Installers who wire offices and data rooms end hundreds of shielded four-pair cables in a job, often in poor light behind a rack. They need a shielded Cat6A keystone jack that ends a cable without a special tool, snaps into a panel from behind and can be replaced without disturbing its neighbours. A pocket screwdriver may be used to reopen it.

It takes cable of 6 to 8 mm with solid wires of 22 to 26 AWG (0.40 to 0.64 mm copper, 0.9 to 1.6 mm over the insulation). The panel is 1.5 mm thick, with cutouts 14.8 mm wide and 19.2 to 19.4 mm high. The jack's face is 14.5 x 16 mm and stands 8.3 mm ahead of the panel. The port follows IEC 60603-7: 11.9 x 6.85 mm, contacts at 1.02 mm, latch catch 2.4 mm behind the face.

We make connectors, 500,000 of this one a year. No tool may have more than two side slides, and the line does no fitting or adjusting by hand.

| Need | Target or limit |
|---|---|
| Depth from the face | 40 mm at most |
| Overall height | 25 mm at most |
| Spacing of neighbouring jacks | 16.5 mm |
| Mass | 12 g |
| Squeeze to end eight wires | 120 N at most |
| Finger force to release from panel | 20 N at most |
| Pull on a latched plug | 75 N |
| Plug matings | 750 |
| Mated near-end crosstalk at 100 / 250 / 500 MHz | 54 / 46 / 34 dB or better |
| Current | 1.5 A a line |
| Service | -10 to 60 °C indoors; any plastic V-0 |
| Factory cost | EUR 2.40 at most |

## Design

**Eight wires, one squeeze**

The hardest load is the installer's own. I allow 25 N to push each wire into an insulation-displacement blade, so 200 N for eight, to be confirmed with the thickest wire. The plug adds a 75 N pull at the other end. Between them the signal has to cross from a 1.02 mm contact pitch to wires up to 1.6 mm thick without spoiling the crosstalk.

A single row of terminals is too wide. Eight wires of 1.6 mm with seven walls of only 0.5 mm take 16.3 mm, which leaves nothing for a shield at 16.5 mm spacing. Two rows of four, 10 mm apart, fit on a board 11.2 mm wide. All wires are laid in a loose cap and pushed home together over 2.1 mm.

**Two shells instead of one lever**

The shield has to close round the cable anyway, so its halves do the pressing. Each swings on a hinge 12.5 mm behind the face, and its curved cams bear on the cap's rear edges. The last 2.1 mm takes 19 degrees (0.33 rad). Without friction each shell needs 200 x 2.1 / (2 x 0.33) = about 640 N mm; with friction I estimate 1,200. On the middle of the grip, 13 mm from the hinge, that is about 92 N.

One shell doing all the work over the same angle would need 2,400 N mm. Even if the jack grew to the full 40 mm and the grip moved back 4 mm, the squeeze on its middle would be about 140 N, over the limit. Two shells also cancel each other's side force on the cap.

**A lock that zinc can survive**

Body and shells are nickel-plated zinc. Casting gives each shell its hinge eyes, cams and half the cable hole in one shot; folded sheet would need added pieces for them. Aluminium would save mass, but its dies wear sooner and it needs more steps before nickel. The cost aim decides for zinc, at the expense of mass. Walls of 0.65 mm at the shells' sides and 0.7 mm at their roofs limit the damage.

The cost aim also rules out a separate spring clip. Two tongues on the upper shell snap over barbs on the lower one. Zinc springs back from little, so each tongue runs from near the roof: 14.5 mm from root to catch, 0.65 mm thick, bent 0.3 mm. With a modulus of 85 GPa the stress is 3 x 85,000 x 0.65 x 0.3 / (2 x 14.5²) = 118 MPa, against a yield of about 220 MPa. A tongue starting at the upper shell's seam edge would be 7.15 mm long and reach about 490 MPa, far past yield.

**Holding the plug**

The catch for the plug's latch faces rearward, low in the port. Cast in the body, it would be shut in by the partition behind it. I put port, catch and plug stop in a separate insert of V-0 polycarbonate, moulded from both ends. Two 1.7 mm pegs pass through the partition and are staked. At 75 N each carries 37.5 N over 2.27 mm², or 16.5 MPa.

Two stainless spring fingers, 0.06 mm thick, join the plug's screen to the body. The insert clamps their feet, so they need no weld.

**Contacts that cross on purpose**

The plug itself couples its pairs. Contacts 1-2, 4-5 and 7-8 therefore change places about 3 mm behind its blades, which turns part of the coupling against the plug's. Three bent shapes do this: one passes over, one under, with 0.7 mm between them, and the third runs straight. Plates inside a four-layer board, which the program does not draw, are to cancel most of the remainder. Straight contacts throughout would need fewer dies, but would leave all the correction to the board, farther from the source.

The strip is gold-plated phosphor bronze, 0.4 mm thick and 0.45 mm wide at the plug. Its section of 0.18 mm² carries 1.5 A at 8.3 A/mm². A glass-filled PBT carrier holds the roots while the tails are soldered.

**Into the panel and out again**

Lugs under the nose hook 1.2 mm over the cutout's lower edge, and a latch catches the upper edge. Ribs let the jack rise 0.7 to 0.9 mm, less than the lugs hook, so it cannot lift off. The latch is part of the polycarbonate terminal housing, which saves a piece. It stays bent by 0.2 to 0.4 mm and presses the body's pads on the panel to bond the shield.

The latch is 9.2 mm wide, about 1.05 mm thick and 10.5 mm long to its teeth. Its second moment is 9.2 x 1.05³ / 12 = 0.89 mm⁴. Bending the teeth 1.1 mm by pressing 2 mm behind the panel takes about 12 N.

**Shapes that leave the tool**

- **Castings:** hot-chamber zinc. Two slides form the body's flanks, hinge holes and panel groove; the shells are open channels, with eyes and lock on the same two slides in each tool, so no tool exceeds your limit.
- **Mouldings:** insert, carrier, housing and cap come from two-plate moulds, with their features along the pull.
- **Strip parts:** contacts, blades and shield springs come from progressive dies. The contacts' bend radius is two thicknesses.
- **Board:** etched and drilled in panels, 1.6 mm thick.
- **Bought:** four coiled spring pins 1.2 x 4 mm and a 2.5 mm cable tie of V-0 nylon 66. The pins are tight in body and eye, so they also earth the shells.

**Assembly from both ends**

1. Lay the shield springs in the body, push in the insert from the front and stake its pegs.
2. Press the blades into the board and solder them.
3. Press the contacts into the carrier (under, straight, over), pass their tails through the board and solder them.
4. Push the housing over the blades, then slide the unit into the body from behind until two clips snap.
5. Add the cap, lay on both shells and press in the pins.

None of these steps needs fitting or adjusting by hand. The installer closes the tie round braid and collar.

**Check against the brief**

| Target | Verdict |
|---|---|
| Depth 40 mm | Met: 36 mm |
| Height 25 mm | Met: 21.9 mm from latch teeth to tie head |
| Spacing 16.5 mm | Met: 14.8 mm wide at the tongues' tips; the 1.7 mm left lets a jack out rearward past its neighbours |
| Mass 12 g | Missed: about 17 g, mostly zinc. Will you accept 17 g? If not, body and shells must be cast in aluminium, and their walls, lock and cost worked out anew |
| Squeeze 120 N | To be tested; about 92 N estimated |
| Panel release 20 N | To be tested; about 12 N calculated |
| Plug pull 75 N | To be tested; the catch is the weak place |
| 750 matings | To be tested |
| Crosstalk | To be tested; may fall short at 250 MHz |
| 1.5 A a line | Temperature rise to be tested |
| -10 to 60 °C, V-0 | Moulded pieces are V-0; as plain nylon 66 is usually only V-2, the bought tie is specified in a V-0 grade, which may cost a little more; temperature to be tested |
| EUR 2.40 | Not costed; cast-in lock, latch on the housing and clamped springs serve it |

The cable passes an 8.2 mm bore, and the blade slots of 0.32 mm are narrower than the thinnest copper.

These weak spots stay open:

- **Catch:** I estimate 40 MPa at 75 N, with a local peak past yield in the inside corner. That corner is drawn sharp; it needs a radius and a new sum.
- **Crosstalk:** with one extreme of plug, 3-6 to 4-5 is estimated 1 dB or slightly more short at 250 MHz. The board's plates must be laid out to close that gap, then trimmed on first samples.
- **Reopening:** nothing stops a screwdriver from prising a tongue too far; beyond about 0.45 mm I expect it to take a set, as zinc starts to give below its rated yield. The shells need a stop that limits the prising.
- **Terminals:** the tines yield a little on 22 and 23 AWG, so a thinner wire should not follow a thicker one. Unless you accept that rule for reopened jacks, the blades need springier tines.
- **Plug contacts:** a six-position plug bends the outer two for good. Must the jack survive one? Then these contacts have to be reshaped.
- **Panel bond:** it depends on the plastic latch keeping its preload. Its relaxation at 60 °C has to be worked out; if too little is left, a metal spring must make the bond.

The model below still has the zinc castings. I hold back its release until 17 g is accepted or the castings are changed, the weak spots are closed, and the table's open tests and costing have come out within the limits.

design.py (build123d, millimetres) builds the pieces and their assembly, and ends with product, the parts list, where each made piece names the folder of its shop programs. Its other words: bodies: what moves as one, the first standing still; joins: how the copies of a body hold; joints: a tree, each at 0 in the pose drawn; after: joints that move first; holds_by: the pair that keeps a setting, or hand, or load; flexible: thin and springy; stops: copies that meet at the end of a range; followers: pushed along until they touch; order: each copy with the way it comes from, and how far; show: about six seconds of the product at work; stands: false if it is held, hung or bolted down; mounted: what a wall, door or bench holds; set: formed after fitting; comes_out: pulls right out; pushed: stays until it is moved on; part_of: the larger machine; in_place: wound, tied or threaded where it sits; limbs: a latch, tab or flap that bends as part of its piece; yearly: how many are made in a year; spec: the ratings, loads, sizes and flows of such a product; tools: tool points with their payload.

FILE: design.py
"""Slim shielded Cat6A toolless keystone jack.

The housing pieces share one origin: the middle of the face, with y running back toward the cable.
"""
from collections import namedtuple
from math import cos, radians, tan

from build123d import *


DRAFT, CORE_DRAFT = 0.5, 1
SLOPE, CORE_SLOPE = tan(radians(DRAFT)), tan(radians(CORE_DRAFT))
GRIP, PLAY, FIT, GAP = 0.03, 0.05, 0.1, 0.25  # between pieces that are squeezed, that seat, that slide, and that pass each other
EDGE_R, ROOT_R, LAND, LEAD_IN = 0.25, 0.3, 0.25, 0.25  # outside edges, inside corners, the crest of a barb, chamfers that guide
SINK = 0.3  # how far a feature reaches into the wall that it stands on

# Keystone face and mount, for a cutout of 14.8 x 19.2 to 19.4 in a panel of 1.5
FACE_W, FACE_H, FACE_T, FACE_R = 14.5, 16, 1.2, 0.5
TOP = FACE_H / 2
CUTOUT_H, PANEL_GAP, HOOK_Y = 19.2, 1.6, 8.3
STOP_Y = HOOK_Y + PANEL_GAP
SEAT_Z = CUTOUT_H - TOP  # of the free latch; the panel presses it down by PAD_H
LUG_X, LUG_Y, LUG_H, LUG_LAND, PAD_H = 4, 6.3, 1.6, 0.6, 0.4  # the lug hooks deeper than the ribs let the jack rise

# RJ45 jack, IEC 60603-7: 11.9 x 6.85, latch slots 6.3 and 4.06, catch at 2.4 with a room of 6 or more behind it, pitch 1.02
PORT_W, PORT_FLOOR, PORT_ROOF, PORT_CHAMFER = 11.9, -4.15, 2.7, 0.1
SLOT_W, SHOULDER_Z, TAB_SLOT_W, TAB_SLOT_Z = 6.3, -6.05, 4.06, -7.2
CATCH_Y, PLUG_ROOM, THROAT_Y = 2.4, 6.15, 1.8  # the whole catch belongs to the face insert
PLUG_STOP_Y = CATCH_Y + PLUG_ROOM
PINS, PIN_PITCH = 8, 1.02
PIN_X = {pin: (pin - (PINS + 1) / 2) * PIN_PITCH for pin in range(1, PINS + 1)}

# Face insert
INSERT_T, RAIL_STEP_Y, RAIL_STEP = 1.15, 6.4, 0.1
POST_X, POST_Z, POST_FOOT_R, BRIDGE_Z = 5.25, -0.8, 0.6, (-2.2, -1.1)
BEAM_X, BEAM_TOP = 5.4, PORT_FLOOR - GRIP
ARM_X, ARM_H, ARM_END_Y = (5.1, 6.3), 1.4, 8.8
COMB_Y, COMB_Z, COMB_SLOT_W, COMB_MOUTH_W, SILL_Z = 2.7, 5.8, 0.52, 0.72, (3.75, 5.15)
PEG_D, PEG_HEAD_D, PEG_HEAD_H, PEGS = 1.7, 2.4, 0.6, [(4.25, -5.12), (-4.25, -5.12)]

# Body
STEP_Y, BODY_R, REAR_W = 10.8, 0.35, 13
FRONT_ROOM, REAR_ROOM, ROOM_R, GUSSET = (12.8, 14.6), (11.4, 14.4), 0.5, 0.8
PARTITION_Y, PARTITION_T, WINDOW_W, WINDOW_Z, WINDOW_R = 10.8, 0.9, 10.2, (-3.8, 6.2), 2
PARTITION_BACK_Y = PARTITION_Y + PARTITION_T
LEDGES = [(5.6, (4.05, 5.05)), (5.93, (1.05, 2.3)), (5.93, (-3.5, -2.45))]  # x and z: one backs the insert's arm, which holds the plug's nose down, and two lie beside the plug
TUBE_END_Y, TAB_END_Y, TAB_H = 18.2, 24.4, (7, 4.8)
RIB_X, RIB_Y, RIB_LOW_Z, RIB_HIGH_Z, RIB_R, RIB_EDGE_R = (5, 6.1), (6.2, 17.3), 10.1, 11.8, 0.6, 0.2
CHEEK_Z, RIDGE_Y = 8.8, 10

# Hinges: each coiled spring pin is tight in body and eye alike, and so earths its shell at every angle
EYE_R = 1.5  # of the shells' arms, which open until they lie against the step
PIVOT_Y, PIVOT_Z = STEP_Y + EYE_R + 2 * FIT, 7.5
HINGE_D, HINGE_PIN_D, HINGE_L, HINGE_BORE, HINGE_X, BOSS_R = 1.2, 1.25, 4, 0.7, 7.3, 1.15

# Shield spring: an arch on the body's wall, which a plug's screen flattens by 0.3, with about 1.2 N
SHIELD_T, SHIELD_W, SHIELD_R, SHIELD_Z = 0.06, 3, 0.5, -0.7
SHIELD_X = 6.55  # floor of the pocket on which the insert clamps its foot
FOOT_L, FOOT_H, FINGER_POCKET_L = 0.6, 6, 2
SHIELD_PATH = [(0.8, 20), (2.6, -29), (4.5, 0)]  # each straight, and the bend that follows it; the tail is drawn into the wall

# Plug contacts, spring temper: a plug's blade lifts each with about 1 N. The leg widens to the root, where it is bent most.
CONTACT_T, CONTACT_W, CONTACT_R, POINT_W = 0.4, 0.45, 0.8, 0.1
LEG_W, ROOT_W = 0.65, 0.8
LEG_Y, CROWN_Y, CROWN_Z, JOG_L, POINT_L = 12.6, 8.9, 1.5, 1.6, 0.4
RAMP_ANGLE, RAMP_L, TIP_ANGLE, TIP_L = 15, 5.2, 30, 2.9
Contact = namedtuple("Contact", "pins jog rise tail_z preload")  # behind the crown it steps aside by jog and climbs at rise; preload in degrees
CONTACTS = {"Over contact": Contact((1, 4, 7), PIN_PITCH, 25, -1.6, 1),
            "Straight contact": Contact((3, 6), 0, 5, -2.5, 1.5),
            "Under contact": Contact((2, 5, 8), -PIN_PITCH, -RAMP_ANGLE, -3.4, 2)}
TAILS = {pin: (PIN_X[pin] + kind.jog, kind.tail_z) for kind in CONTACTS.values() for pin in kind.pins}

# Carrier and board
CARRIER_Y, CARRIER_T, SOLDER_D, SOLDER_H = 13.7, 1.3, 1.5, 0.7
BOARD_W, BOARD_H, BOARD_T, BOARD_R = 11.2, 14.2, 1.6, 0.5
BOARD_Y = CARRIER_Y + CARRIER_T
BOARD_BACK_Y = BOARD_Y + BOARD_T
CONTACT_HOLE_D, TAIL_PROUD = 0.7, 0.5

# IDC blade, IEC 60352-4, for solid wire of 22 to 26 AWG; the corners of its tail bite into the board's hole, so that it stands square to be soldered
IDC_T, IDC_W, IDC_L, IDC_TAIL_W = 0.4, 1.8, 6.3, 0.8
IDC_SLOT_W, IDC_SLOT_L, IDC_MOUTH_W, IDC_MOUTH_L = 0.32, 3.8, 1.3, 0.7
IDC_X, ROW_Z, IDC_PLAY = (-3.8, -1.3, 1.3, 3.8), 5, 0.1
IDC_PLACES = [(x, z) for z in (ROW_Z, -ROW_Z) for x in IDC_X]

# IDC housing and panel latch
ROW_T, ROW_FOOT_Y, ROW_END_Y, ROW_CHAMFER, WEB_Y = 2.8, 20.2, 24, 0.4, (17.3, 18.3)
WIRE_W, KEY, KEY_L, CRUSH_X = 1.5, (1.1, 2.7), 2.8, (4.65, 5.1)  # for cores of 0.9 to 1.6 over the insulation
CLIP_ROOT_X, CLIP_X, CLIP_H = (4, 5), (4.2, 5.2), 2.6
CLIP_BARB_X, CLIP_BARB_Y = 6.3, (21.8, 23.2)
CLIP_PLAY = 0.4  # behind the barb, which swings rearward while its clip is bent
CLIP_WINDOW_Y = CLIP_BARB_Y[0], CLIP_BARB_Y[1] + CLIP_PLAY
LATCH_W, LATCH_Y, LATCH_NOSE, LATCH_OPEN = 9.2, 5.9, 0.4, 8  # the first 0.4 of the ramp runs across the whole latch, the rest on its teeth
LATCH_TIP_Z = 9.95, 10.25  # under the panel's edge, which so meets the ramp as the jack swings in on its lugs
LATCH_KNEE_Y, LATCH_ROOT_Y, LATCH_ROOT_Z = 11.2, 18.8, (8.05, 8.95)
LATCH_BEVEL = (19.7, LATCH_ROOT_Z[1]), (ROW_FOOT_Y, 8.35)  # on which the upper shell's roof pushes the housing forward in its play
TOOTH_W, TOOTH_H, TOOTH_LAND = 2.6, 0.7, 0.3

# Wire cap: eight wires are taken to resist with 200 N, which asks 70 to 95 N on the shells' grips
CAP_H, CAP_T, CAP_R, CAP_HOLE = 15.2, 2.4, 1.5, (8, 4.7)
CAP_WALL, CAP_FRONT_Y, CAP_STROKE, CAP_OFF = 1.1, 20.3, 2.1, 12
NOTCH_L, NIB_T, NIB_GAP, NIB_LEAD, STUFFER_W, BLADE_GAP = 1.6, 0.45, 0.8, 0.5, 1.2, 0.7
CAP_BACK_Y = ROW_END_Y + CAP_T

# Shells
SHELL_W, SHELL_Z, SHELL_END_Y, SHELL_OPEN = 14.5, PIVOT_Z + EYE_R, 30.5, 105
SIDE_T, ROOF_T, UPPER_ROOF_Y = 0.65, 0.7, 20.4
INNER_X, CEILING_Z = SHELL_W / 2 - SIDE_T, SHELL_Z - ROOF_T
GRIPS, GRIP_Y, GRIP_PITCH, GRIP_R, GRIP_W, GRIP_H = 5, 22.6, 1.5, 14, 0.5, 0.12
GRIP_L, GRIP_L_STEP = 7.7, 0.3
RECESS_X, RECESS_W, RECESS_R, RECESS_Y, RECESS_DEPTH = 5.9, 1.15, 0.4, (24.6, 29.3), 0.25
LOWER_ROOF_Y, EYE_ARC, SEAM_Y, SEAM_GAP = 17.8, 144, 20.5, 0.35
UPPER_LAP_Y, LOWER_LAP_Y, LAP_X, HEEL_X, HEEL_Y = 26.3, 24.6, 5.9, 5.75, (22, 23.5)
CAM_X, CAM_Y, CAM_Z = (4.2, 6.2), (25.7, 27.4), 2  # y at the roof and where the curve ends: an even torque over 19 degrees
CABLE_D, COLLAR_D, BEAD_D, BEAD_L, LENGTH = 8.2, 9.6, 10.4, 0.9, 36  # for cable of 6 to 8

TONGUE_Y, TONGUE_ROOT_Z, TONGUE_L, TONGUE_BEVEL, SLIT_W, POCKET_X = 27.6, 7.7, 8.2, 0.7, 0.5, 5.6
LOCK_Y, LOCK_DEPTH, LOCK_WINDOW, LOCK_OPEN = 29.05, 6.8, (1.7, 1.2), 1.7
HEEL_GAP, OVERTRAVEL = 0.1, 0.5  # each shell can be squeezed so many degrees past the click before its heels land
BARB_R, BARB_H, PRY_X, PRY_DEPTH = (0.8, 0.3), 0.45, 6, 7.3

# Cable tie 2.5 x 100
TIE_W, TIE_T, TIE_HEAD, TIE_Y, TIE_TURN = 2.5, 1, (5, 4.7, 3.6), 33.6, -14
LIFT = 10  # of the face's middle over the tie's head


def across(y):
    """The plane across the jack at depth y. Sketches on it are in x and z; a negative amount extrudes rearward."""
    return Plane.XZ.offset(-y)


def about(middle, size):
    return middle - size / 2, middle + size / 2


def both_sides(half):
    """A symmetric outline from its right half."""
    return half + [(-x, y) for x, y in reversed(half)]


def patch(x, y):
    """A rectangle between pairs of coordinates."""
    with Locations((sum(x) / 2, sum(y) / 2)):
        Rectangle(abs(x[1] - x[0]), abs(y[1] - y[0]))


def block(x, y, z, mode=Mode.ADD):
    """A box between pairs of coordinates."""
    with Locations((sum(x) / 2, sum(y) / 2, sum(z) / 2)):
        Box(abs(x[1] - x[0]), abs(y[1] - y[0]), abs(z[1] - z[0]), mode=mode)


def drafted(sketch, amount, angle, mode=Mode.ADD):
    """Extrudes the sketch just drawn, its walls leaning in by the angle (out, if it is negative)."""
    base = sketch.workplanes[0]
    way = base.z_dir * (1 if amount > 0 else -1)
    for prism in extrude(amount=amount, mode=Mode.PRIVATE).solids():
        walls = [face for face in prism.faces() if abs(face.normal_at().dot(way)) < 0.5]
        add(prism.draft(walls, Plane(base.origin, z_dir=way), angle), mode=mode)


def strip_section(start, heading, path, thickness, radius):
    """The side view of a bent strip, and its straights. From its start, each step of the path is a straight and a bend to the left."""
    straights = []
    with BuildSketch() as section:
        with BuildLine():
            at, way = Vector(start), Vector(1, 0).rotate(Axis.Z, heading)
            for length, angle in path:
                straights.append(Line(at, at + way * length))
                at = straights[-1] @ 1
                if angle:
                    at, way = JernArc(at, way, radius + thickness / 2, angle) @ 1, way.rotate(Axis.Z, angle)
        trace(line_width=thickness)
    return section.sketch, straights


def nose_room():
    """The room between the rails for the plug's latch and nose."""
    with BuildPart() as room:
        with BuildSketch(across(CATCH_Y)) as plan:
            patch(about(0, SLOT_W), (-TOP, BRIDGE_Z[0]))
        drafted(plan, CATCH_Y - PARTITION_Y, -DRAFT)
    return room.part


def make_face_insert(as_moulded=False):
    end_y, under, seat_z = PLUG_STOP_Y + INSERT_T, PORT_FLOOR - INSERT_T, PORT_FLOOR + RAIL_STEP
    foot_x, comb_x = POST_X + POST_FOOT_R + GRIP, ARM_X[0] + FIT
    with BuildPart() as insert:
        with BuildSketch(Plane.YZ):  # rail, which steps up to the plug's seat
            Polygon((FACE_T, PORT_FLOOR), (RAIL_STEP_Y - LAND, PORT_FLOOR + PLAY), (RAIL_STEP_Y, seat_z), (end_y, seat_z), (end_y, under + FIT), (FACE_T, under))
        extrude(amount=PORT_W / 2)
        draft(insert.faces().sort_by(Axis.X)[-1], across(THROAT_Y), -DRAFT)
        with BuildSketch(across(FACE_T)) as plan:  # catch for the plug's latch, and the beam that leads a push on the plug to the partition
            patch((-BEAM_X, BEAM_X), (TAB_SLOT_Z + FIT, BEAM_TOP))
        drafted(plan, FACE_T - PARTITION_Y + PLAY, DRAFT)
        with BuildSketch(across(PLUG_STOP_Y)) as post:  # post and bridge that stop the plug
            Polygon((0, BEAM_TOP), (foot_x, BEAM_TOP), (foot_x, seat_z), (POST_X, seat_z), (POST_X, POST_Z),
                    (SLOT_W / 2, POST_Z), (SLOT_W / 2, BRIDGE_Z[1]), (0, BRIDGE_Z[1]))
            fillet(post.vertices().sort_by_distance((POST_X, seat_z))[0], POST_FOOT_R)
            fillet(post.vertices().group_by(Axis.Y)[-1], EDGE_R)
        extrude(amount=-INSERT_T)
        with BuildSketch(across(FACE_T)) as plan:  # arm that guides the plug
            patch(ARM_X, (PORT_ROOF, PORT_ROOF + ARM_H))
        drafted(plan, FACE_T - ARM_END_Y, DRAFT)
        block((0, comb_x), (FACE_T, COMB_Y), (SILL_Z[0], COMB_Z))  # comb that guides the contacts' tips
        with BuildSketch(Plane.XY.offset(COMB_Z)):
            with Locations([(x, 0) for x in PIN_X.values()]):
                Polygon(both_sides([(COMB_SLOT_W / 2, FACE_T), (COMB_SLOT_W / 2, COMB_Y - LEAD_IN), (COMB_MOUTH_W / 2, COMB_Y)]))
        extrude(amount=SILL_Z[0] - COMB_Z, mode=Mode.SUBTRACT)
        with BuildSketch(Plane.YZ):  # sill on which they press
            Polygon((FACE_T, PORT_ROOF), (COMB_Y, PORT_ROOF), (COMB_Y, SILL_Z[0]), (FACE_T, SILL_Z[1]))
        extrude(amount=comb_x)
        block((PORT_W / 2, ARM_X[1]), (FACE_T, THROAT_Y), (under, PORT_ROOF + ARM_H))  # lip that ties rail and arm together
        block((ARM_X[1], SHIELD_X - SHIELD_T + GRIP), (FACE_T, THROAT_Y), about(SHIELD_Z, FOOT_H))  # pad that clamps the shield spring
        with BuildSketch(across(0)):  # face
            RectangleRounded(FACE_W, FACE_H, FACE_R)
        extrude(amount=-FACE_T)
        split(bisect_by=Plane.YZ)
        mirror(about=Plane.YZ)
        add(nose_room(), mode=Mode.SUBTRACT)
        with BuildSketch(across(PARTITION_Y - PLAY)) as plan:  # pegs that carry a pull on the plug into the body's partition
            with Locations(PEGS):
                Circle(PEG_D / 2)
        drafted(plan, -PLAY - PARTITION_T - (PEG_HEAD_H * (PEG_HEAD_D / PEG_D) ** 2 if as_moulded else 0), DRAFT)
        if not as_moulded:
            with BuildSketch(across(PARTITION_BACK_Y)):  # their staked heads
                with Locations(PEGS):
                    Circle(PEG_HEAD_D / 2)
            extrude(amount=-PEG_HEAD_H)
        fillet(insert.faces().sort_by(Axis.Y)[0].edges(), EDGE_R)
        for width, low, depth in (PORT_W, PORT_FLOOR, FACE_T), (SLOT_W, SHOULDER_Z, CATCH_Y), (TAB_SLOT_W, TAB_SLOT_Z, CATCH_Y):
            block(about(0, width), (0, depth), (low, PORT_ROOF), Mode.SUBTRACT)
        chamfer(insert.faces().sort_by(Axis.Y)[0].inner_wires()[0].edges(), PORT_CHAMFER)
    return insert.part


def front_room():
    """The body's hollow for the face insert, with the pockets of the shield springs."""
    wall_x = FRONT_ROOM[0] / 2
    with BuildPart() as room:
        with BuildSketch(across(FACE_T)) as plan:
            RectangleRounded(*FRONT_ROOM, ROOM_R)
        drafted(plan, FACE_T - PARTITION_Y, CORE_DRAFT)
        with BuildSketch():  # gussets that carry the nose past the step
            Polygon(both_sides([(wall_x, 0), (wall_x, PARTITION_Y - GUSSET), (wall_x - GUSSET, PARTITION_Y)]))
        extrude(amount=TOP, both=True, mode=Mode.INTERSECT)
        with BuildSketch(across(PARTITION_Y)) as plan:
            for x, z in LEDGES:
                patch((x, FACE_W), z)
            mirror(about=Plane.YZ)
        drafted(plan, PARTITION_Y - FACE_T, DRAFT, Mode.SUBTRACT)
        for length, height in (FOOT_L + PLAY, FOOT_H), (FINGER_POCKET_L, SHIELD_W):
            block((-SHIELD_X, SHIELD_X), (FACE_T, FACE_T + length), about(SHIELD_Z, height + 2 * FIT))
    return room.part


def rear_room():
    """The body's hollow for carrier, board and housing, lower between the hinges, with the window and the pegs' holes in the partition."""
    with BuildPart() as room:
        with BuildSketch(across(CARRIER_Y)) as plan:
            RectangleRounded(*REAR_ROOM, ROOM_R)
        drafted(plan, CARRIER_Y - TAB_END_Y, -CORE_DRAFT)
        with BuildSketch(across(CARRIER_Y)) as plan:
            RectangleRounded(REAR_ROOM[0], 2 * (PIVOT_Z - BOSS_R + PLAY), ROOM_R)
        drafted(plan, CARRIER_Y - PARTITION_BACK_Y, CORE_DRAFT)
        with BuildSketch(across(PARTITION_Y)) as plan:
            patch(about(0, WINDOW_W), WINDOW_Z)
            fillet(plan.vertices(), WINDOW_R)
            with Locations(PEGS):
                Circle(PEG_D / 2 + PLAY)
        drafted(plan, -PARTITION_T, -CORE_DRAFT)
    return room.part


def hinge_holes():
    with BuildPart() as holes:
        with BuildSketch(Plane.YZ.offset(HINGE_X - HINGE_L - FIT)):
            with Locations((PIVOT_Y, PIVOT_Z), (PIVOT_Y, -PIVOT_Z)):
                Circle(HINGE_D / 2)
        extrude(amount=HINGE_L)
        mirror(about=Plane.YZ)
    return holes.part


def make_body():
    end_z, sunk = TOP - (TUBE_END_Y - STEP_Y) * SLOPE, TOP - SINK
    with BuildPart() as body:
        with BuildSketch(Plane.YZ.offset(RIB_X[0])) as rib:  # stepped rib: its upper step stops the jack behind the panel
            Polygon((RIB_Y[0], sunk), (RIB_Y[0] + RIB_R, RIB_LOW_Z - RIB_R), (RIB_Y[0] + 2 * RIB_R, RIB_LOW_Z), (STOP_Y, RIB_LOW_Z),
                    (STOP_Y, RIB_HIGH_Z), (RIB_Y[1], CHEEK_Z), (RIB_Y[1], sunk))
            fillet(rib.vertices().sort_by(Axis.X)[1:3], RIB_R)
            fillet(rib.vertices().sort_by_distance((STOP_Y, RIB_HIGH_Z))[0], EDGE_R)
        extrude(amount=RIB_X[1] - RIB_X[0])
        fillet(body.edges().filter_by(Plane.YZ).filter_by(lambda e: e.center().Z > TOP and e.center().Y < RIB_Y[1] - PLAY), RIB_EDGE_R)
        with BuildSketch(Plane.YZ.offset(RIB_X[1])) as cheek:  # cheek between rib and shell
            patch((STEP_Y, RIB_Y[1]), (sunk, CHEEK_Z))
            fillet(cheek.vertices().sort_by_distance((STEP_Y, CHEEK_Z))[0], RIB_R)
        extrude(amount=REAR_W / 2 - RIB_X[1])
        with BuildSketch(Plane.YZ.offset(LUG_X)):  # lug that hooks over the panel's lower edge
            Polygon((LUG_Y, -sunk), (LUG_Y, -TOP), (HOOK_Y - LUG_LAND, -TOP - LUG_H), (HOOK_Y, -TOP - LUG_H),
                    (HOOK_Y, -TOP - PAD_H), (STOP_Y, -TOP - PAD_H), (STOP_Y, -sunk))
        extrude(amount=RIB_X[1] - LUG_X)
        with BuildSketch(Plane.YZ):  # lower panel stop, leaning so that the jack can tilt
            Polygon((STOP_Y, -sunk), (STOP_Y, -TOP - PAD_H), (STOP_Y + GAP, -TOP - LUG_H), (STEP_Y, -TOP - LUG_H), (STEP_Y, -sunk))
        extrude(amount=RIB_X[1])
        with BuildSketch(Plane.YZ):  # ramp up to the upper boss, which limits the latch's travel
            Polygon((RIDGE_Y, sunk), (STEP_Y, PIVOT_Z + BOSS_R), (STEP_Y, sunk))
        extrude(amount=RIB_X[0])
        mirror(about=Plane.YZ)
        with BuildSketch(across(STEP_Y)) as plan:  # keystone nose
            RectangleRounded(FACE_W, FACE_H, BODY_R)
        drafted(plan, STEP_Y - FACE_T, DRAFT)
        with BuildSketch(Plane.YZ):  # rear tube with the hinges' bosses, and the tabs that hold the housing and stop the shells
            Polygon((STEP_Y, 0), (STEP_Y, TOP), (TUBE_END_Y, end_z), (TUBE_END_Y, TAB_H[0] / 2), (TAB_END_Y, TAB_H[1] / 2), (TAB_END_Y, 0))
            patch((STEP_Y, PIVOT_Y), about(PIVOT_Z, 2 * BOSS_R))
            with Locations((PIVOT_Y, PIVOT_Z)):
                Circle(BOSS_R)
            mirror(about=Plane.XZ)
        extrude(amount=REAR_W / 2, both=True)
        add([front_room(), rear_room(), hinge_holes()], mode=Mode.SUBTRACT)
        block((-FACE_W, FACE_W), CLIP_WINDOW_Y, about(0, CLIP_H + GAP), Mode.SUBTRACT)  # windows for the housing's barbs
    return body.part


def make_hinge_pin():
    """Coiled spring pin at its least free diameter, along z from 0."""
    with BuildPart() as pin:
        with BuildSketch():
            Circle(HINGE_PIN_D / 2)
            Circle(HINGE_BORE / 2, mode=Mode.SUBTRACT)
        extrude(amount=HINGE_L)
        chamfer(pin.edges().filter_by(GeomType.CIRCLE).group_by(SortBy.RADIUS)[-1], FIT)
    return pin.part


def make_shield_spring():
    """Lies with its foot on z = 0 and its finger along x."""
    with BuildPart() as spring:
        with BuildSketch(Plane.XZ):
            add(strip_section((0, SHIELD_T / 2), 0, SHIELD_PATH, SHIELD_T, SHIELD_R)[0])
        extrude(amount=SHIELD_W / 2, both=True)
        block((0, FOOT_L), about(0, FOOT_H), (0, SHIELD_T))
    return spring.part

def contact_path(kind):
    """Tail, upright leg, crossing, ramp and tip: each straight, and the bend that follows it."""
    run, rise = LEG_Y - CROWN_Y, radians(kind.rise)
    spans = [BOARD_BACK_Y + TAIL_PROUD - LEG_Y, CROWN_Z + run * tan(rise) - kind.tail_z, run / cos(rise), RAMP_L, TIP_L]
    bends = [-90, 90 + kind.rise, -kind.rise - RAMP_ANGLE, -TIP_ANGLE, 0]
    cuts = [0] + [(CONTACT_R + CONTACT_T / 2) * tan(radians(abs(bend) / 2)) for bend in bends]
    return [(span - before - after, bend) for span, bend, before, after in zip(spans, bends, cuts, cuts[1:])]


def contact_outline(kind):
    """Where the strip changes its lane or width: which straight, how far along it, the lane and the width."""
    path = contact_path(kind)
    tail, root, tip = BOARD_T + TAIL_PROUD, path[0][0], path[-1][0]
    return [(0, 0, kind.jog, CONTACT_W), (0, tail, kind.jog, CONTACT_W), (0, tail + LEAD_IN, kind.jog, ROOT_W),
            (0, root, kind.jog, ROOT_W), (0, root + CONTACT_R, kind.jog, LEG_W),
            (2, 0, kind.jog, LEG_W), (2, JOG_L, 0, CONTACT_W), (4, tip - POINT_L, 0, CONTACT_W), (4, tip + LEAD_IN, 0, POINT_W)]


def contact(kind):
    section, straights = strip_section((BOARD_BACK_Y + TAIL_PROUD, kind.tail_z), 180, contact_path(kind), CONTACT_T, CONTACT_R)
    places = [((straights[n] @ 0 + straights[n] % 0 * way).X, x, width) for n, way, x, width in contact_outline(kind)]
    with BuildPart() as strip:
        with BuildSketch(Plane.YZ):
            add(section)
        extrude(amount=2 * PIN_PITCH, both=True)
        with BuildSketch():
            Polygon([(x + width / 2, y) for y, x, width in reversed(places)] + [(x - width / 2, y) for y, x, width in places])
        extrude(amount=TOP, both=True, mode=Mode.INTERSECT)
    return strip.part


def make_over_contact():
    return contact(CONTACTS["Over contact"])


def make_straight_contact():
    return contact(CONTACTS["Straight contact"])


def make_under_contact():
    return contact(CONTACTS["Under contact"])


def make_contact_carrier():
    with BuildPart() as carrier:
        with BuildSketch(across(CARRIER_Y)):
            RectangleRounded(BOARD_W, BOARD_H, BOARD_R)
        extrude(amount=-CARRIER_T)
        chamfer(carrier.faces().sort_by(Axis.Y)[0].edges(), LEAD_IN)
        with BuildSketch(across(CARRIER_Y)):  # seats, tight on the contacts' wide roots, which stop on the board
            with Locations(list(TAILS.values())):
                Rectangle(ROOT_W - 2 * GRIP, CONTACT_T - GRIP)
        extrude(amount=-CARRIER_T, mode=Mode.SUBTRACT)
        with BuildSketch(across(BOARD_Y)):  # room for the blades' solder joints
            with Locations(IDC_PLACES):
                Circle(SOLDER_D / 2)
        extrude(amount=SOLDER_H, mode=Mode.SUBTRACT)
    return carrier.part


def make_board():
    """Lies on its rear face; its y is the jack's z."""
    with BuildPart() as board:
        with BuildSketch():
            RectangleRounded(BOARD_W, BOARD_H, BOARD_R)
            with Locations(list(TAILS.values())):
                Circle(CONTACT_HOLE_D / 2, mode=Mode.SUBTRACT)
            with Locations(IDC_PLACES):
                Circle(IDC_TAIL_W / 2, mode=Mode.SUBTRACT)
        extrude(amount=BOARD_T)
    return board.part


def idc_outline():
    """Pointed tail, shoulders on y = 0, chamfered tines, and the bevelled mouth that cuts the insulation."""
    tail = -BOARD_T - TAIL_PROUD
    return both_sides([(IDC_TAIL_W / 4, tail), (IDC_TAIL_W / 2, -BOARD_T), (IDC_TAIL_W / 2, 0), (IDC_W / 2, 0), (IDC_W / 2, IDC_L - IDC_T),
                       (IDC_W / 2 - FIT, IDC_L), (IDC_MOUTH_W / 2, IDC_L), (IDC_SLOT_W / 2, IDC_L - IDC_MOUTH_L)])


def make_idc_blade():
    with BuildPart() as blade:
        with BuildSketch():
            Polygon(idc_outline())
            with Locations((0, IDC_L)):
                SlotCenterToCenter(2 * IDC_SLOT_L, IDC_SLOT_W, rotation=90, mode=Mode.SUBTRACT)
        extrude(amount=IDC_T / 2, both=True)
    return blade.part


def make_idc_housing():
    row_in, foot_z, tooth_z, seat = ROW_Z - ROW_T / 2, REAR_ROOM[1] / 2, SEAT_Z + TOOTH_H, (IDC_W + IDC_PLAY, IDC_T + IDC_PLAY)
    tip, crest = Vector(LATCH_Y, LATCH_TIP_Z[1]), Vector(HOOK_Y - TOOTH_LAND, tooth_z)
    nose = tip + (crest - tip) * LATCH_NOSE
    with BuildPart() as housing:
        with BuildSketch(Plane.YZ) as latch:  # panel latch
            Polygon(tip, nose, (HOOK_Y, SEAT_Z), (STOP_Y, SEAT_Z), *LATCH_BEVEL, (ROW_FOOT_Y, foot_z),
                    (LATCH_ROOT_Y, foot_z), (LATCH_ROOT_Y, LATCH_ROOT_Z[0]), (LATCH_KNEE_Y, LATCH_TIP_Z[0] - PLAY), (LATCH_Y, LATCH_TIP_Z[0]))
            fillet(latch.vertices().sort_by_distance((LATCH_ROOT_Y, LATCH_ROOT_Z[0]))[0], ROOT_R)
        extrude(amount=LATCH_W / 2)
        with BuildSketch(Plane.YZ.offset(LATCH_W / 2)) as tooth:  # tooth that catches before the panel
            Polygon(nose, crest, (HOOK_Y, tooth_z), (HOOK_Y, SEAT_Z))
            fillet(tooth.vertices().group_by(Axis.Y)[-1].sort_by(Axis.X)[0], RIB_R)
        extrude(amount=-TOOTH_W)
        draft(housing.faces().sort_by(Axis.X)[-1], across(LATCH_Y), DRAFT)
        fillet(housing.faces().sort_by(Axis.X)[-1].edges().filter_by(lambda e: e.center().Y < HOOK_Y - PLAY and e.center().Z > LATCH_TIP_Z[1]), RIB_EDGE_R)
        with BuildSketch(across(ROW_FOOT_Y)) as plan:  # terminal rows
            with Locations((0, ROW_Z), (0, -ROW_Z)):
                Rectangle(BOARD_W, ROW_T)
        drafted(plan, ROW_FOOT_Y - ROW_END_Y, DRAFT)
        chamfer(housing.edges().group_by(Axis.Y)[-1].filter_by(Axis.X), ROW_CHAMFER)
        with BuildSketch(Plane.XY.offset(-ROW_Z - ROW_T)):  # slots for the wires, with flared mouths
            with Locations([(x, 0) for x in IDC_X]):
                Polygon(both_sides([(WIRE_W / 2 - GRIP, ROW_FOOT_Y), (WIRE_W / 2, ROW_END_Y - ROW_CHAMFER), (WIRE_W / 2 + LEAD_IN, ROW_END_Y)]))
        extrude(amount=2 * (ROW_Z + ROW_T), mode=Mode.SUBTRACT)
        block(about(0, KEY[0]), (ROW_END_Y - ROW_CHAMFER, ROW_END_Y + KEY_L), about(ROW_Z, KEY[1]))  # post that keys the cap and keeps it level
        chamfer(housing.faces().sort_by(Axis.Y)[-1].edges(), LEAD_IN)
        with BuildSketch(Plane.XY.offset(-CLIP_H / 2)):  # clip that snaps into the body's tab
            Polygon((CLIP_ROOT_X[0], WEB_Y[1]), (CLIP_ROOT_X[1], WEB_Y[1]), (CLIP_X[1], CLIP_BARB_Y[0] - RIB_R),
                    (CLIP_BARB_X, CLIP_BARB_Y[1] - LAND), (CLIP_BARB_X, CLIP_BARB_Y[1]), (CLIP_X[0], CLIP_BARB_Y[1]))
        extrude(amount=CLIP_H)
        with BuildSketch(Plane.YZ.offset(CRUSH_X[0])):  # crush ribs, tight in the body, so that the latch keeps its preload
            Polygon((BOARD_BACK_Y, foot_z), *[(y, foot_z + (y - CARRIER_Y) * CORE_SLOPE + GRIP) for y in (BOARD_BACK_Y + SINK, WEB_Y[1])], (WEB_Y[1], foot_z))
            mirror(about=Plane.XZ)
        extrude(amount=CRUSH_X[1] - CRUSH_X[0])
        mirror(about=Plane.YZ)
        with BuildSketch(across(BOARD_BACK_Y)):  # feet that stand on the board
            RectangleRounded(BOARD_W, 2 * foot_z, BOARD_R)
            Rectangle(BOARD_W, 2 * row_in, mode=Mode.SUBTRACT)
        extrude(amount=BOARD_BACK_Y - ROW_FOOT_Y)
        block(about(0, ROW_T), (WEB_Y[1], ROW_FOOT_Y), (-foot_z - FIT, -foot_z))  # pad for the gate, behind the body
        block((-CLIP_ROOT_X[1], CLIP_ROOT_X[1]), WEB_Y, (-row_in, row_in))  # web over the contacts' solder joints
        with BuildSketch(across(WEB_Y[0])):
            with Locations(list(TAILS.values())):
                Circle(SOLDER_D / 2)
        extrude(amount=SOLDER_H, mode=Mode.SUBTRACT)
        for end_y, angle in (BOARD_BACK_Y, CORE_DRAFT), (ROW_END_Y + KEY_L, DRAFT):  # seats of the blades, tightest at the web
            with BuildSketch(across(WEB_Y[1])) as plan:
                with Locations(IDC_PLACES):
                    Rectangle(*seat)
            drafted(plan, WEB_Y[1] - end_y, -angle, Mode.SUBTRACT)
        with BuildSketch(Plane.YZ):  # grooves that lead the blades in
            with Locations((BOARD_BACK_Y, ROW_Z), (BOARD_BACK_Y, -ROW_Z)):
                Polygon((0, -seat[1]), (SOLDER_H, -seat[1] / 3), (SOLDER_H, seat[1] / 3), (0, seat[1]))
        extrude(amount=BOARD_W, both=True, mode=Mode.SUBTRACT)
    return housing.part


def make_wire_cap():
    reach = ROW_T / 2 + FIT + CAP_WALL / 2
    brackets = [(0, row + side) for row in (ROW_Z, -ROW_Z) for side in (reach, -reach)]
    with BuildPart() as cap:
        with BuildSketch(across(ROW_END_Y)):
            Rectangle(BOARD_W, CAP_H)
            RectangleRounded(*CAP_HOLE, CAP_WALL, mode=Mode.SUBTRACT)
            Rectangle(CAP_WALL, CAP_H)  # bar that parts the pairs
        extrude(amount=-CAP_T)
        fillet(cap.faces().sort_by(Axis.Y)[-1].outer_wire().edges().filter_by(Axis.X), CAP_R)  # where the cams press
        block(about(0, KEY[0] + 2 * FIT), (ROW_END_Y, CAP_BACK_Y), about(ROW_Z, KEY[1] + FIT), Mode.SUBTRACT)
        with BuildSketch(across(ROW_END_Y)) as plan:  # a bracket on each side of each row
            with Locations(brackets):
                Rectangle(BOARD_W, CAP_WALL)
        drafted(plan, ROW_END_Y - CAP_FRONT_Y, DRAFT)
        with BuildSketch(across(ROW_END_Y)) as plan:  # stuffers, on both sides of each blade
            with Locations(IDC_PLACES):
                Rectangle(STUFFER_W, 2 * reach)
                Rectangle(STUFFER_W, BLADE_GAP, mode=Mode.SUBTRACT)
        drafted(plan, ROW_END_Y - CAP_FRONT_Y - NOTCH_L, DRAFT)
        with BuildSketch(across(CAP_FRONT_Y)):  # notches for the wires, each with a pair of nibs that grip the insulation
            with Locations([(x, 0) for x in IDC_X]):
                Rectangle(WIRE_W, CAP_H)
            with Locations(brackets):
                Rectangle(BOARD_W, NIB_T, mode=Mode.SUBTRACT)
        extrude(amount=-NOTCH_L, mode=Mode.SUBTRACT)
        with BuildSketch():
            with Locations([(x, CAP_FRONT_Y) for x in IDC_X]):
                Polygon(both_sides([(WIRE_W / 2 + FIT, 0), (NIB_GAP / 2, NIB_LEAD), (NIB_GAP / 2, NOTCH_L)]))
        extrude(amount=CAP_H, both=True, mode=Mode.SUBTRACT)
    return cap.part


def shell_room(lap_y):
    """The hollow of a shell, open at the front. Its sides step in at lap_y, in front of the lock."""
    with BuildPart() as room:
        with BuildSketch(Plane.XY.offset(CEILING_Z)) as plan:
            Polygon(both_sides([(INNER_X, 0), (INNER_X, lap_y), (LAP_X, lap_y), (LAP_X, SHELL_END_Y - ROOF_T)]))
        drafted(plan, -2 * SHELL_Z, -DRAFT)
    return room.part


def tongue_room():
    """The pockets behind the tongues, open to the rear, which also bevel their tips."""
    front = TONGUE_Y - 2 * FIT
    with BuildPart() as room:
        with BuildSketch(Plane.XY.offset(CEILING_Z)) as plan:
            Polygon((INNER_X, front), (INNER_X, LENGTH), (POCKET_X, LENGTH), (POCKET_X, LOCK_Y))
        drafted(plan, -2 * SHELL_Z, -DRAFT)
        with BuildSketch(across(front)):
            Polygon((INNER_X, SINK + TONGUE_BEVEL - TONGUE_L), (INNER_X, -SHELL_Z), (INNER_X + BARB_H, -SHELL_Z), (INNER_X + BARB_H, -TONGUE_L))
        extrude(amount=front - LENGTH)
        mirror(about=Plane.YZ)
    return room.part


def shell_channel(roof_y, lap_y, tongues):
    """What both shells share, roof upward: a channel with two eyes, two heels, two cams and half of the cable hole."""
    seam_z, room = SEAM_GAP if tongues else 0, shell_room(lap_y)
    roots = room.faces().sort_by(Axis.Z)[-1].edges().filter_by(lambda e: e.center().Y > 0 and abs(e.center().Y - lap_y) > ROOT_R)
    with BuildPart() as shell:
        with BuildSketch(Plane.XY.offset(SHELL_Z)) as plan:
            patch(about(0, SHELL_W), (0, SHELL_END_Y))
            fillet(plan.vertices().group_by(Axis.Y)[-1], FACE_R)
        drafted(plan, -TONGUE_L - SHELL_Z, -DRAFT)
        fillet(shell.faces().sort_by(Axis.Z)[-1].edges().sort_by(Axis.Y)[1:], EDGE_R)
        with BuildSketch(Plane.YZ):
            with BuildLine():
                eye = JernArc((PIVOT_Y, SHELL_Z), (-1, 0), EYE_R, EYE_ARC)
                Polyline(eye @ 1, (SEAM_Y, seam_z), (LENGTH, seam_z), (LENGTH, SHELL_Z), eye @ 0)
            make_face()
            with Locations((PIVOT_Y, PIVOT_Z)):
                Circle(HINGE_D / 2, mode=Mode.SUBTRACT)
            if tongues:
                patch((TONGUE_Y, LENGTH), (-TONGUE_L, seam_z))
        extrude(amount=SHELL_W, both=True, mode=Mode.INTERSECT)
        block((-INNER_X, INNER_X), (0, LENGTH), (-SHELL_Z, seam_z), Mode.SUBTRACT)
        add(room.fillet(ROOT_R, roots), mode=Mode.SUBTRACT)
        block((-INNER_X, INNER_X), (0, roof_y), (0, SHELL_Z), Mode.SUBTRACT)  # no roof between the arms
        with BuildPart():  # heels that land on the body's tabs just after the lock clicks, and cams that drive the cap home
            with BuildSketch(Plane.XY.offset(CEILING_Z)) as plan:
                patch((HEEL_X, INNER_X + SINK), HEEL_Y)
                patch(CAM_X, (CAM_Y[0] - SINK, SHELL_END_Y - SINK))
                mirror(about=Plane.YZ)
            drafted(plan, -CEILING_Z, DRAFT)
            with BuildSketch(Plane.YZ):
                with BuildLine():
                    foot = Line((CAM_Y[1] + CAM_Z * CORE_SLOPE, seam_z), (CAM_Y[1], CAM_Z))
                    cam = TangentArc(foot @ 1, (CAM_Y[0], CEILING_Z), tangent=foot % 1)
                    Polyline(cam @ 1, (LENGTH, CEILING_Z), (LENGTH, seam_z), foot @ 0)
                make_face()
                Polygon((TUBE_END_Y, TAB_H[0] / 2 + HEEL_GAP), (TAB_END_Y, TAB_H[1] / 2 + HEEL_GAP), (TAB_END_Y, CEILING_Z), (TUBE_END_Y, CEILING_Z))
            extrude(amount=SHELL_W, both=True, mode=Mode.INTERSECT)
        with BuildSketch(across(SHELL_END_Y)):
            Circle(CABLE_D / 2)
        extrude(amount=2 * ROOF_T, both=True, mode=Mode.SUBTRACT)
    return shell.part


def make_upper_shell():
    length = RECESS_Y[1] - RECESS_Y[0]
    with BuildPart() as shell:
        add(shell_channel(UPPER_ROOF_Y, UPPER_LAP_Y, tongues=True))
        add(tongue_room(), mode=Mode.SUBTRACT)
        with BuildSketch(Plane.YZ.offset(INNER_X), Plane.YZ.offset(-INNER_X - 2 * SIDE_T)):  # slits that free the tongues, and their windows
            with Locations((TONGUE_Y - SLIT_W / 2, 0)):
                SlotCenterToCenter(2 * TONGUE_ROOT_Z, SLIT_W, rotation=90)
            with Locations((LOCK_Y, -LOCK_DEPTH)):
                Rectangle(*LOCK_WINDOW, align=(Align.CENTER, Align.MIN))
        extrude(amount=2 * SIDE_T, mode=Mode.SUBTRACT)
        with BuildSketch(Plane.XY.offset(SHELL_Z)):  # grip lines
            for k in range(GRIPS):
                span = (GRIP_L + k * GRIP_L_STEP) / radians(GRIP_R)
                SlotArc(Edge.make_circle(GRIP_R, Plane((0, GRIP_Y + k * GRIP_PITCH + GRIP_R, 0)), *about(270, span)), GRIP_W)
        extrude(amount=GRIP_H)
        chamfer(shell.edges().group_by(Axis.Z)[-1], GRIP_H / 2)
        with BuildSketch(Plane((0, RECESS_Y[0], SHELL_Z), (1, 0, 0), (0, RECESS_DEPTH, length))):  # recesses that run out toward the front
            with Locations((RECESS_X, 0), (-RECESS_X, 0)):
                RectangleRounded(RECESS_W, 2 * length, RECESS_R)
        extrude(amount=ROOF_T, mode=Mode.SUBTRACT)
    return shell.part


def make_lower_shell():
    """Built roof upward, like the upper shell."""
    lap_y, lead_x, rear_y = LOWER_LAP_Y + ROOF_T, INNER_X - LEAD_IN, SHELL_END_Y + FIT
    with BuildPart() as shell:
        add(shell_channel(LOWER_ROOF_Y, LOWER_LAP_Y, tongues=False))
        with BuildSketch(Plane.YZ.offset(INNER_X)):  # recess for the tongue, whichever shell shuts first
            Polygon((lap_y, TONGUE_BEVEL), (lap_y, 0), (LENGTH, 0), (LENGTH, SHELL_Z), (TONGUE_Y - GAP, SHELL_Z))
        extrude(amount=2 * SIDE_T, mode=Mode.SUBTRACT)
        with BuildSketch(across(lap_y)):  # its lead-ins at the seam and at the rear
            Polygon((lead_x, 0), (INNER_X, 0), (INNER_X, TONGUE_BEVEL))
        extrude(amount=lap_y - LENGTH, mode=Mode.SUBTRACT)
        with BuildSketch():
            Polygon((lead_x, rear_y), (INNER_X, rear_y - TONGUE_BEVEL), (INNER_X, rear_y))
        extrude(amount=SHELL_Z, mode=Mode.SUBTRACT)
        block((PRY_X, SHELL_W), (TONGUE_Y, LENGTH), (PRY_DEPTH, SHELL_Z), Mode.SUBTRACT)  # notch for a screwdriver under the tongue's tip
        with Locations(Plane((INNER_X, LOCK_Y, LOCK_DEPTH), (0, -1, 0), (1, 0, 0))):  # barb: half a cone, a ramp from wherever the tongue comes
            Cone(*BARB_R, BARB_H, arc_size=180, align=Align.NONE)
        split(bisect_by=Plane.YZ)
        mirror(about=Plane.YZ)
        with BuildSketch(Plane.XY.rotated((0, 180, 0))):  # collar for the braid, with a bead that keeps the tie on
            Polygon((CABLE_D / 2, SHELL_END_Y), (COLLAR_D / 2 + ROOT_R, SHELL_END_Y), (COLLAR_D / 2, SHELL_END_Y + ROOT_R), (COLLAR_D / 2, LENGTH - BEAD_L),
                    (BEAD_D / 2, LENGTH - BEAD_L), (BEAD_D / 2, LENGTH), (CABLE_D / 2, LENGTH))
        revolve(axis=Axis.Y, revolution_arc=180)
    return shell.part


def make_cable_tie():
    """Closed round the y axis, its tail cut off."""
    r = COLLAR_D / 2
    with BuildPart() as tie:
        with Locations((-r - TIE_T / 2, 0, -r - TIE_HEAD[2] / 2)):
            Box(*TIE_HEAD)
        fillet(tie.edges().filter_by(Axis.Z), TIE_T)
        fillet(tie.faces().sort_by(Axis.Z)[0].edges(), TIE_T / 3)
        with BuildSketch(Plane.XZ):
            for radius, mode in (r + TIE_T, Mode.ADD), (r, Mode.SUBTRACT):
                Circle(radius, mode=mode)
                Rectangle(radius, radius, align=Align.MAX, mode=mode)
        extrude(amount=TIE_W / 2, both=True)
    return tie.part

if __name__ == "__main__":
    jack = Pos(0, 0, LIFT)
    shield, blade, pin = make_shield_spring(), make_idc_blade(), make_hinge_pin()
    over, straight, under = make_over_contact(), make_straight_contact(), make_under_contact()
    pockets = [Plane((side * SHIELD_X, FACE_T, SHIELD_Z), (0, 1, 0), (-side, 0, 0)).location for side in (1, -1)]
    hinges = [Location((side * HINGE_X, PIVOT_Y, z), (0, -side * 90, 0)) for side in (1, -1) for z in (PIVOT_Z, -PIVOT_Z)]
    assembly = Compound(children=[
        jack * make_body(),  # Body-1
        jack * make_face_insert(),  # Face insert-1
        *[jack * pocket * shield for pocket in pockets],  # Shield spring
        jack * make_contact_carrier(),  # Contact carrier-1
        *[jack * Pos(PIN_X[n], 0, 0) * over for n in CONTACTS["Over contact"].pins],  # Over contact
        *[jack * Pos(PIN_X[n], 0, 0) * straight for n in CONTACTS["Straight contact"].pins],  # Straight contact
        *[jack * Pos(PIN_X[n], 0, 0) * under for n in CONTACTS["Under contact"].pins],  # Under contact
        jack * Location((0, BOARD_BACK_Y, 0), (90, 0, 0)) * make_board(),  # Board-1
        *[jack * Pos(x, BOARD_BACK_Y, z) * blade for x, z in IDC_PLACES],  # IDC blade
        jack * make_idc_housing(),  # IDC housing-1
        jack * make_wire_cap(),  # Wire cap-1
        jack * make_upper_shell(),  # Upper shell-1
        jack * Rot(0, 180, 0) * make_lower_shell(),  # Lower shell-1
        *[jack * hinge * pin for hinge in hinges],  # Hinge pin
        jack * Location((0, TIE_Y, 0), (0, TIE_TURN, 0)) * make_cable_tie(),  # Cable tie-1
    ])

FINGERS = [f"{name}-{n + 1}" for name, kind in CONTACTS.items() for n in range(len(kind.pins))]
BLADES = [f"IDC blade-{n}" for n in range(1, PINS + 1)]
LOCKS = {"right lock": 1, "left lock": -1}
UNLOCKED = dict.fromkeys(LOCKS, LOCK_OPEN)
OPEN = {"upper shell": SHELL_OPEN, "lower shell": SHELL_OPEN}

product = {
    "name": "Slim shielded Cat6A toolless keystone jack",
    "yearly": 500000,
    "part_of": "patch panel",
    "stands": False,
    "mounted": ["Body-1"],
    "pieces": {
        "Body": {"folder": "body", "material": "zinc", "finish": "nickel"},
        "Face insert": {"folder": "face_insert", "material": "PC V0", "finish": "#2e3442 plastic", "set": True},
        "Shield spring": {"folder": "shield_spring", "material": "stainless spring steel 301", "finish": "nickel", "flexible": True},
        "Contact carrier": {"folder": "contact_carrier", "material": "PBT-GF30 V0", "finish": "#d8dce4 plastic"},
        "Over contact": {"folder": "over_contact", "material": "phosphor bronze", "finish": "gold", "flexible": True},
        "Straight contact": {"folder": "straight_contact", "material": "phosphor bronze", "finish": "gold", "flexible": True},
        "Under contact": {"folder": "under_contact", "material": "phosphor bronze", "finish": "gold", "flexible": True},
        "Board": {"folder": "board", "material": "FR4", "finish": "green"},
        "IDC blade": {"folder": "idc_blade", "material": "phosphor bronze", "finish": "tin"},
        "IDC housing": {"folder": "idc_housing", "material": "PC V0", "finish": "white plastic"},
        "Wire cap": {"folder": "wire_cap", "material": "PC V0", "finish": "white plastic"},
        "Upper shell": {"folder": "upper_shell", "material": "zinc", "finish": "nickel"},
        "Lower shell": {"folder": "lower_shell", "material": "zinc", "finish": "nickel"},
        "Hinge pin": {"bought": "coiled spring pin ISO 8750 1.2 x 4, stainless", "material": "stainless steel 304", "finish": "stainless steel", "grams": 0.02},
        "Cable tie": {"bought": "cable tie 2.5 x 100, nylon 66 V0, 80 N", "material": "PA66 V0", "finish": "natural white nylon", "grams": 0.3, "flexible": True},
    },
    "bodies": {"jack": ["Body-1"], "cap": ["Wire cap-1"], "upper": ["Upper shell-1"], "lower": ["Lower shell-1", "Cable tie-1"]},
    "joins": [
        ["Face insert-1", "Body-1", "stake"],  # the pegs
        ["IDC housing-1", "Body-1", "snap"],  # the clips, which also shut in board and carrier
        ["Cable tie-1", "Lower shell-1", "tie"],
        *[[f"Hinge pin-{n}", "Body-1", "press"] for n in range(1, 5)],
        *[[name, "Contact carrier-1", "press"] for name in FINGERS],
        *[[name, "Board-1", "solder"] for name in FINGERS + BLADES],
    ],
    "limbs": [
        {"name": "latch", "of": "IDC housing-1", "box": [[-LATCH_W, 0, TOP - SINK], [LATCH_W, LATCH_ROOT_Y, FACE_H]],
         "at": [0, LATCH_ROOT_Y, LIFT + sum(LATCH_ROOT_Z) / 2], "axis": [1, 0, 0], "range": [0, LATCH_OPEN]},
        *[{"name": name, "of": "Upper shell-1",
           "box": list(zip(about(side * SHELL_W / 2, 2 * (SIDE_T + PLAY)), (TONGUE_Y - PLAY, LENGTH), (-SHELL_Z, TONGUE_ROOT_Z))),
           "at": [side * (SHELL_W - SIDE_T) / 2, LOCK_Y, LIFT + TONGUE_ROOT_Z], "axis": [0, -side, 0], "range": [0, LOCK_OPEN]} for name, side in LOCKS.items()],
    ],
    "joints": [
        {"name": "upper shell", "type": "hinge", "on": "jack", "moves": "upper", "at": [0, PIVOT_Y, LIFT + PIVOT_Z], "axis": [1, 0, 0],
         "range": [-OVERTRAVEL, SHELL_OPEN], "after": UNLOCKED, "holds_by": ["left lock", "Lower shell-1"]},
        {"name": "lower shell", "type": "hinge", "on": "jack", "moves": "lower", "at": [0, PIVOT_Y, LIFT - PIVOT_Z], "axis": [-1, 0, 0],
         "range": [-OVERTRAVEL, SHELL_OPEN], "after": UNLOCKED, "holds_by": ["right lock", "Lower shell-1"]},
        {"name": "cap", "type": "slide", "on": "jack", "moves": "cap", "at": [0, CAP_BACK_Y, LIFT], "axis": [0, 1, 0],
         "range": [0, CAP_OFF], "comes_out": True, "after": {**UNLOCKED, **OPEN}},
    ],
    "stops": [{"joint": "cap", "at": 0, "between": ["Wire cap-1", "IDC housing-1"]},
              {"joint": "upper shell", "at": -OVERTRAVEL, "between": ["Upper shell-1", "Body-1"]},
              {"joint": "lower shell", "at": -OVERTRAVEL, "between": ["Lower shell-1", "Body-1"]}],
    "followers": [{"joint": "cap", "between": ["Wire cap-1", "Upper shell-1", "Lower shell-1"], "pushed": True}],  # the cams leave it FIT short of its stop
    "order": [
        {"put": ["Body-1"]},
        {"put": ["Shield spring-1", "Shield spring-2"], "from": [0, -1, 0], "travel": 10},
        {"put": ["Face insert-1"], "from": [0, -1, 0], "travel": 14},
        {"group": "terminals", "steps": [
            {"put": ["Board-1"]},
            {"put": BLADES, "from": [0, 1, 0], "travel": 5},
            {"group": "contacts", "steps": [{"put": ["Contact carrier-1"]},
                                            *[{"put": [name for name in FINGERS if name.startswith(kind)], "from": [0, -1, 0], "travel": 18} for kind in reversed(CONTACTS)]]},
            {"put": ["@contacts"], "from": [0, -1, 0], "travel": 12},
            {"put": ["IDC housing-1"], "from": [0, 1, 0], "travel": 20},
        ]},
        {"put": ["@terminals"], "from": [0, 1, 0], "travel": 25},
        {"put": ["Wire cap-1"], "from": [0, 1, 0], "travel": 8},
        {"put": ["Lower shell-1"], "from": [0, 0, -1], "travel": 12},
        {"put": ["Upper shell-1"], "from": [0, 0, 1], "travel": 22},
        {"put": ["Hinge pin-1", "Hinge pin-2"], "from": [1, 0, 0], "travel": 5},
        {"put": ["Hinge pin-3", "Hinge pin-4"], "from": [-1, 0, 0], "travel": 5},
        {"put": ["Cable tie-1"], "in_place": "tied"},
    ],
    "show": [
        {"move": {"latch": LATCH_OPEN}, "seconds": 0.5},
        {"move": {"latch": 0, **UNLOCKED}, "seconds": 0.5},
        {"move": OPEN, "seconds": 1.2},
        {"move": {"cap": CAP_OFF}, "seconds": 0.8},
        {"move": {"cap": CAP_STROKE}, "seconds": 0.8},
        {"move": dict.fromkeys(OPEN, 0), "seconds": 1.8},
        {"move": dict.fromkeys(LOCKS, 0), "seconds": 0.4},
    ],
    "spec": {
        "size": [14.8, LENGTH, 20], "grams": 12, "celsius": [-10, 60],
        "volts": 57, "watts": 90,  # power over Ethernet, passed through at 0.48 A a line, with a loss under 0.05 W
        "mates": [["Face insert-1", "RJ45 jack"], ["Body-1", "keystone jack"]],
        "swap": {"pull": [0, 1, 0], "grip": "Upper shell-1", "release": "latch", "tools": False},  # it is tilted off its lugs before it is pulled
        "amps": {"Over contact-1": 1.5, "Straight contact-1": 1.5, "Under contact-1": 1.5, "IDC blade-1": 1.5},  # the same on all eight lines
        "loads": [{"on": "Face insert-1", "newtons": 75, "way": [0, -1, 0], "at": [0, CATCH_Y, LIFT + SHOULDER_Z]}],  # a pull on the plug
    },
}
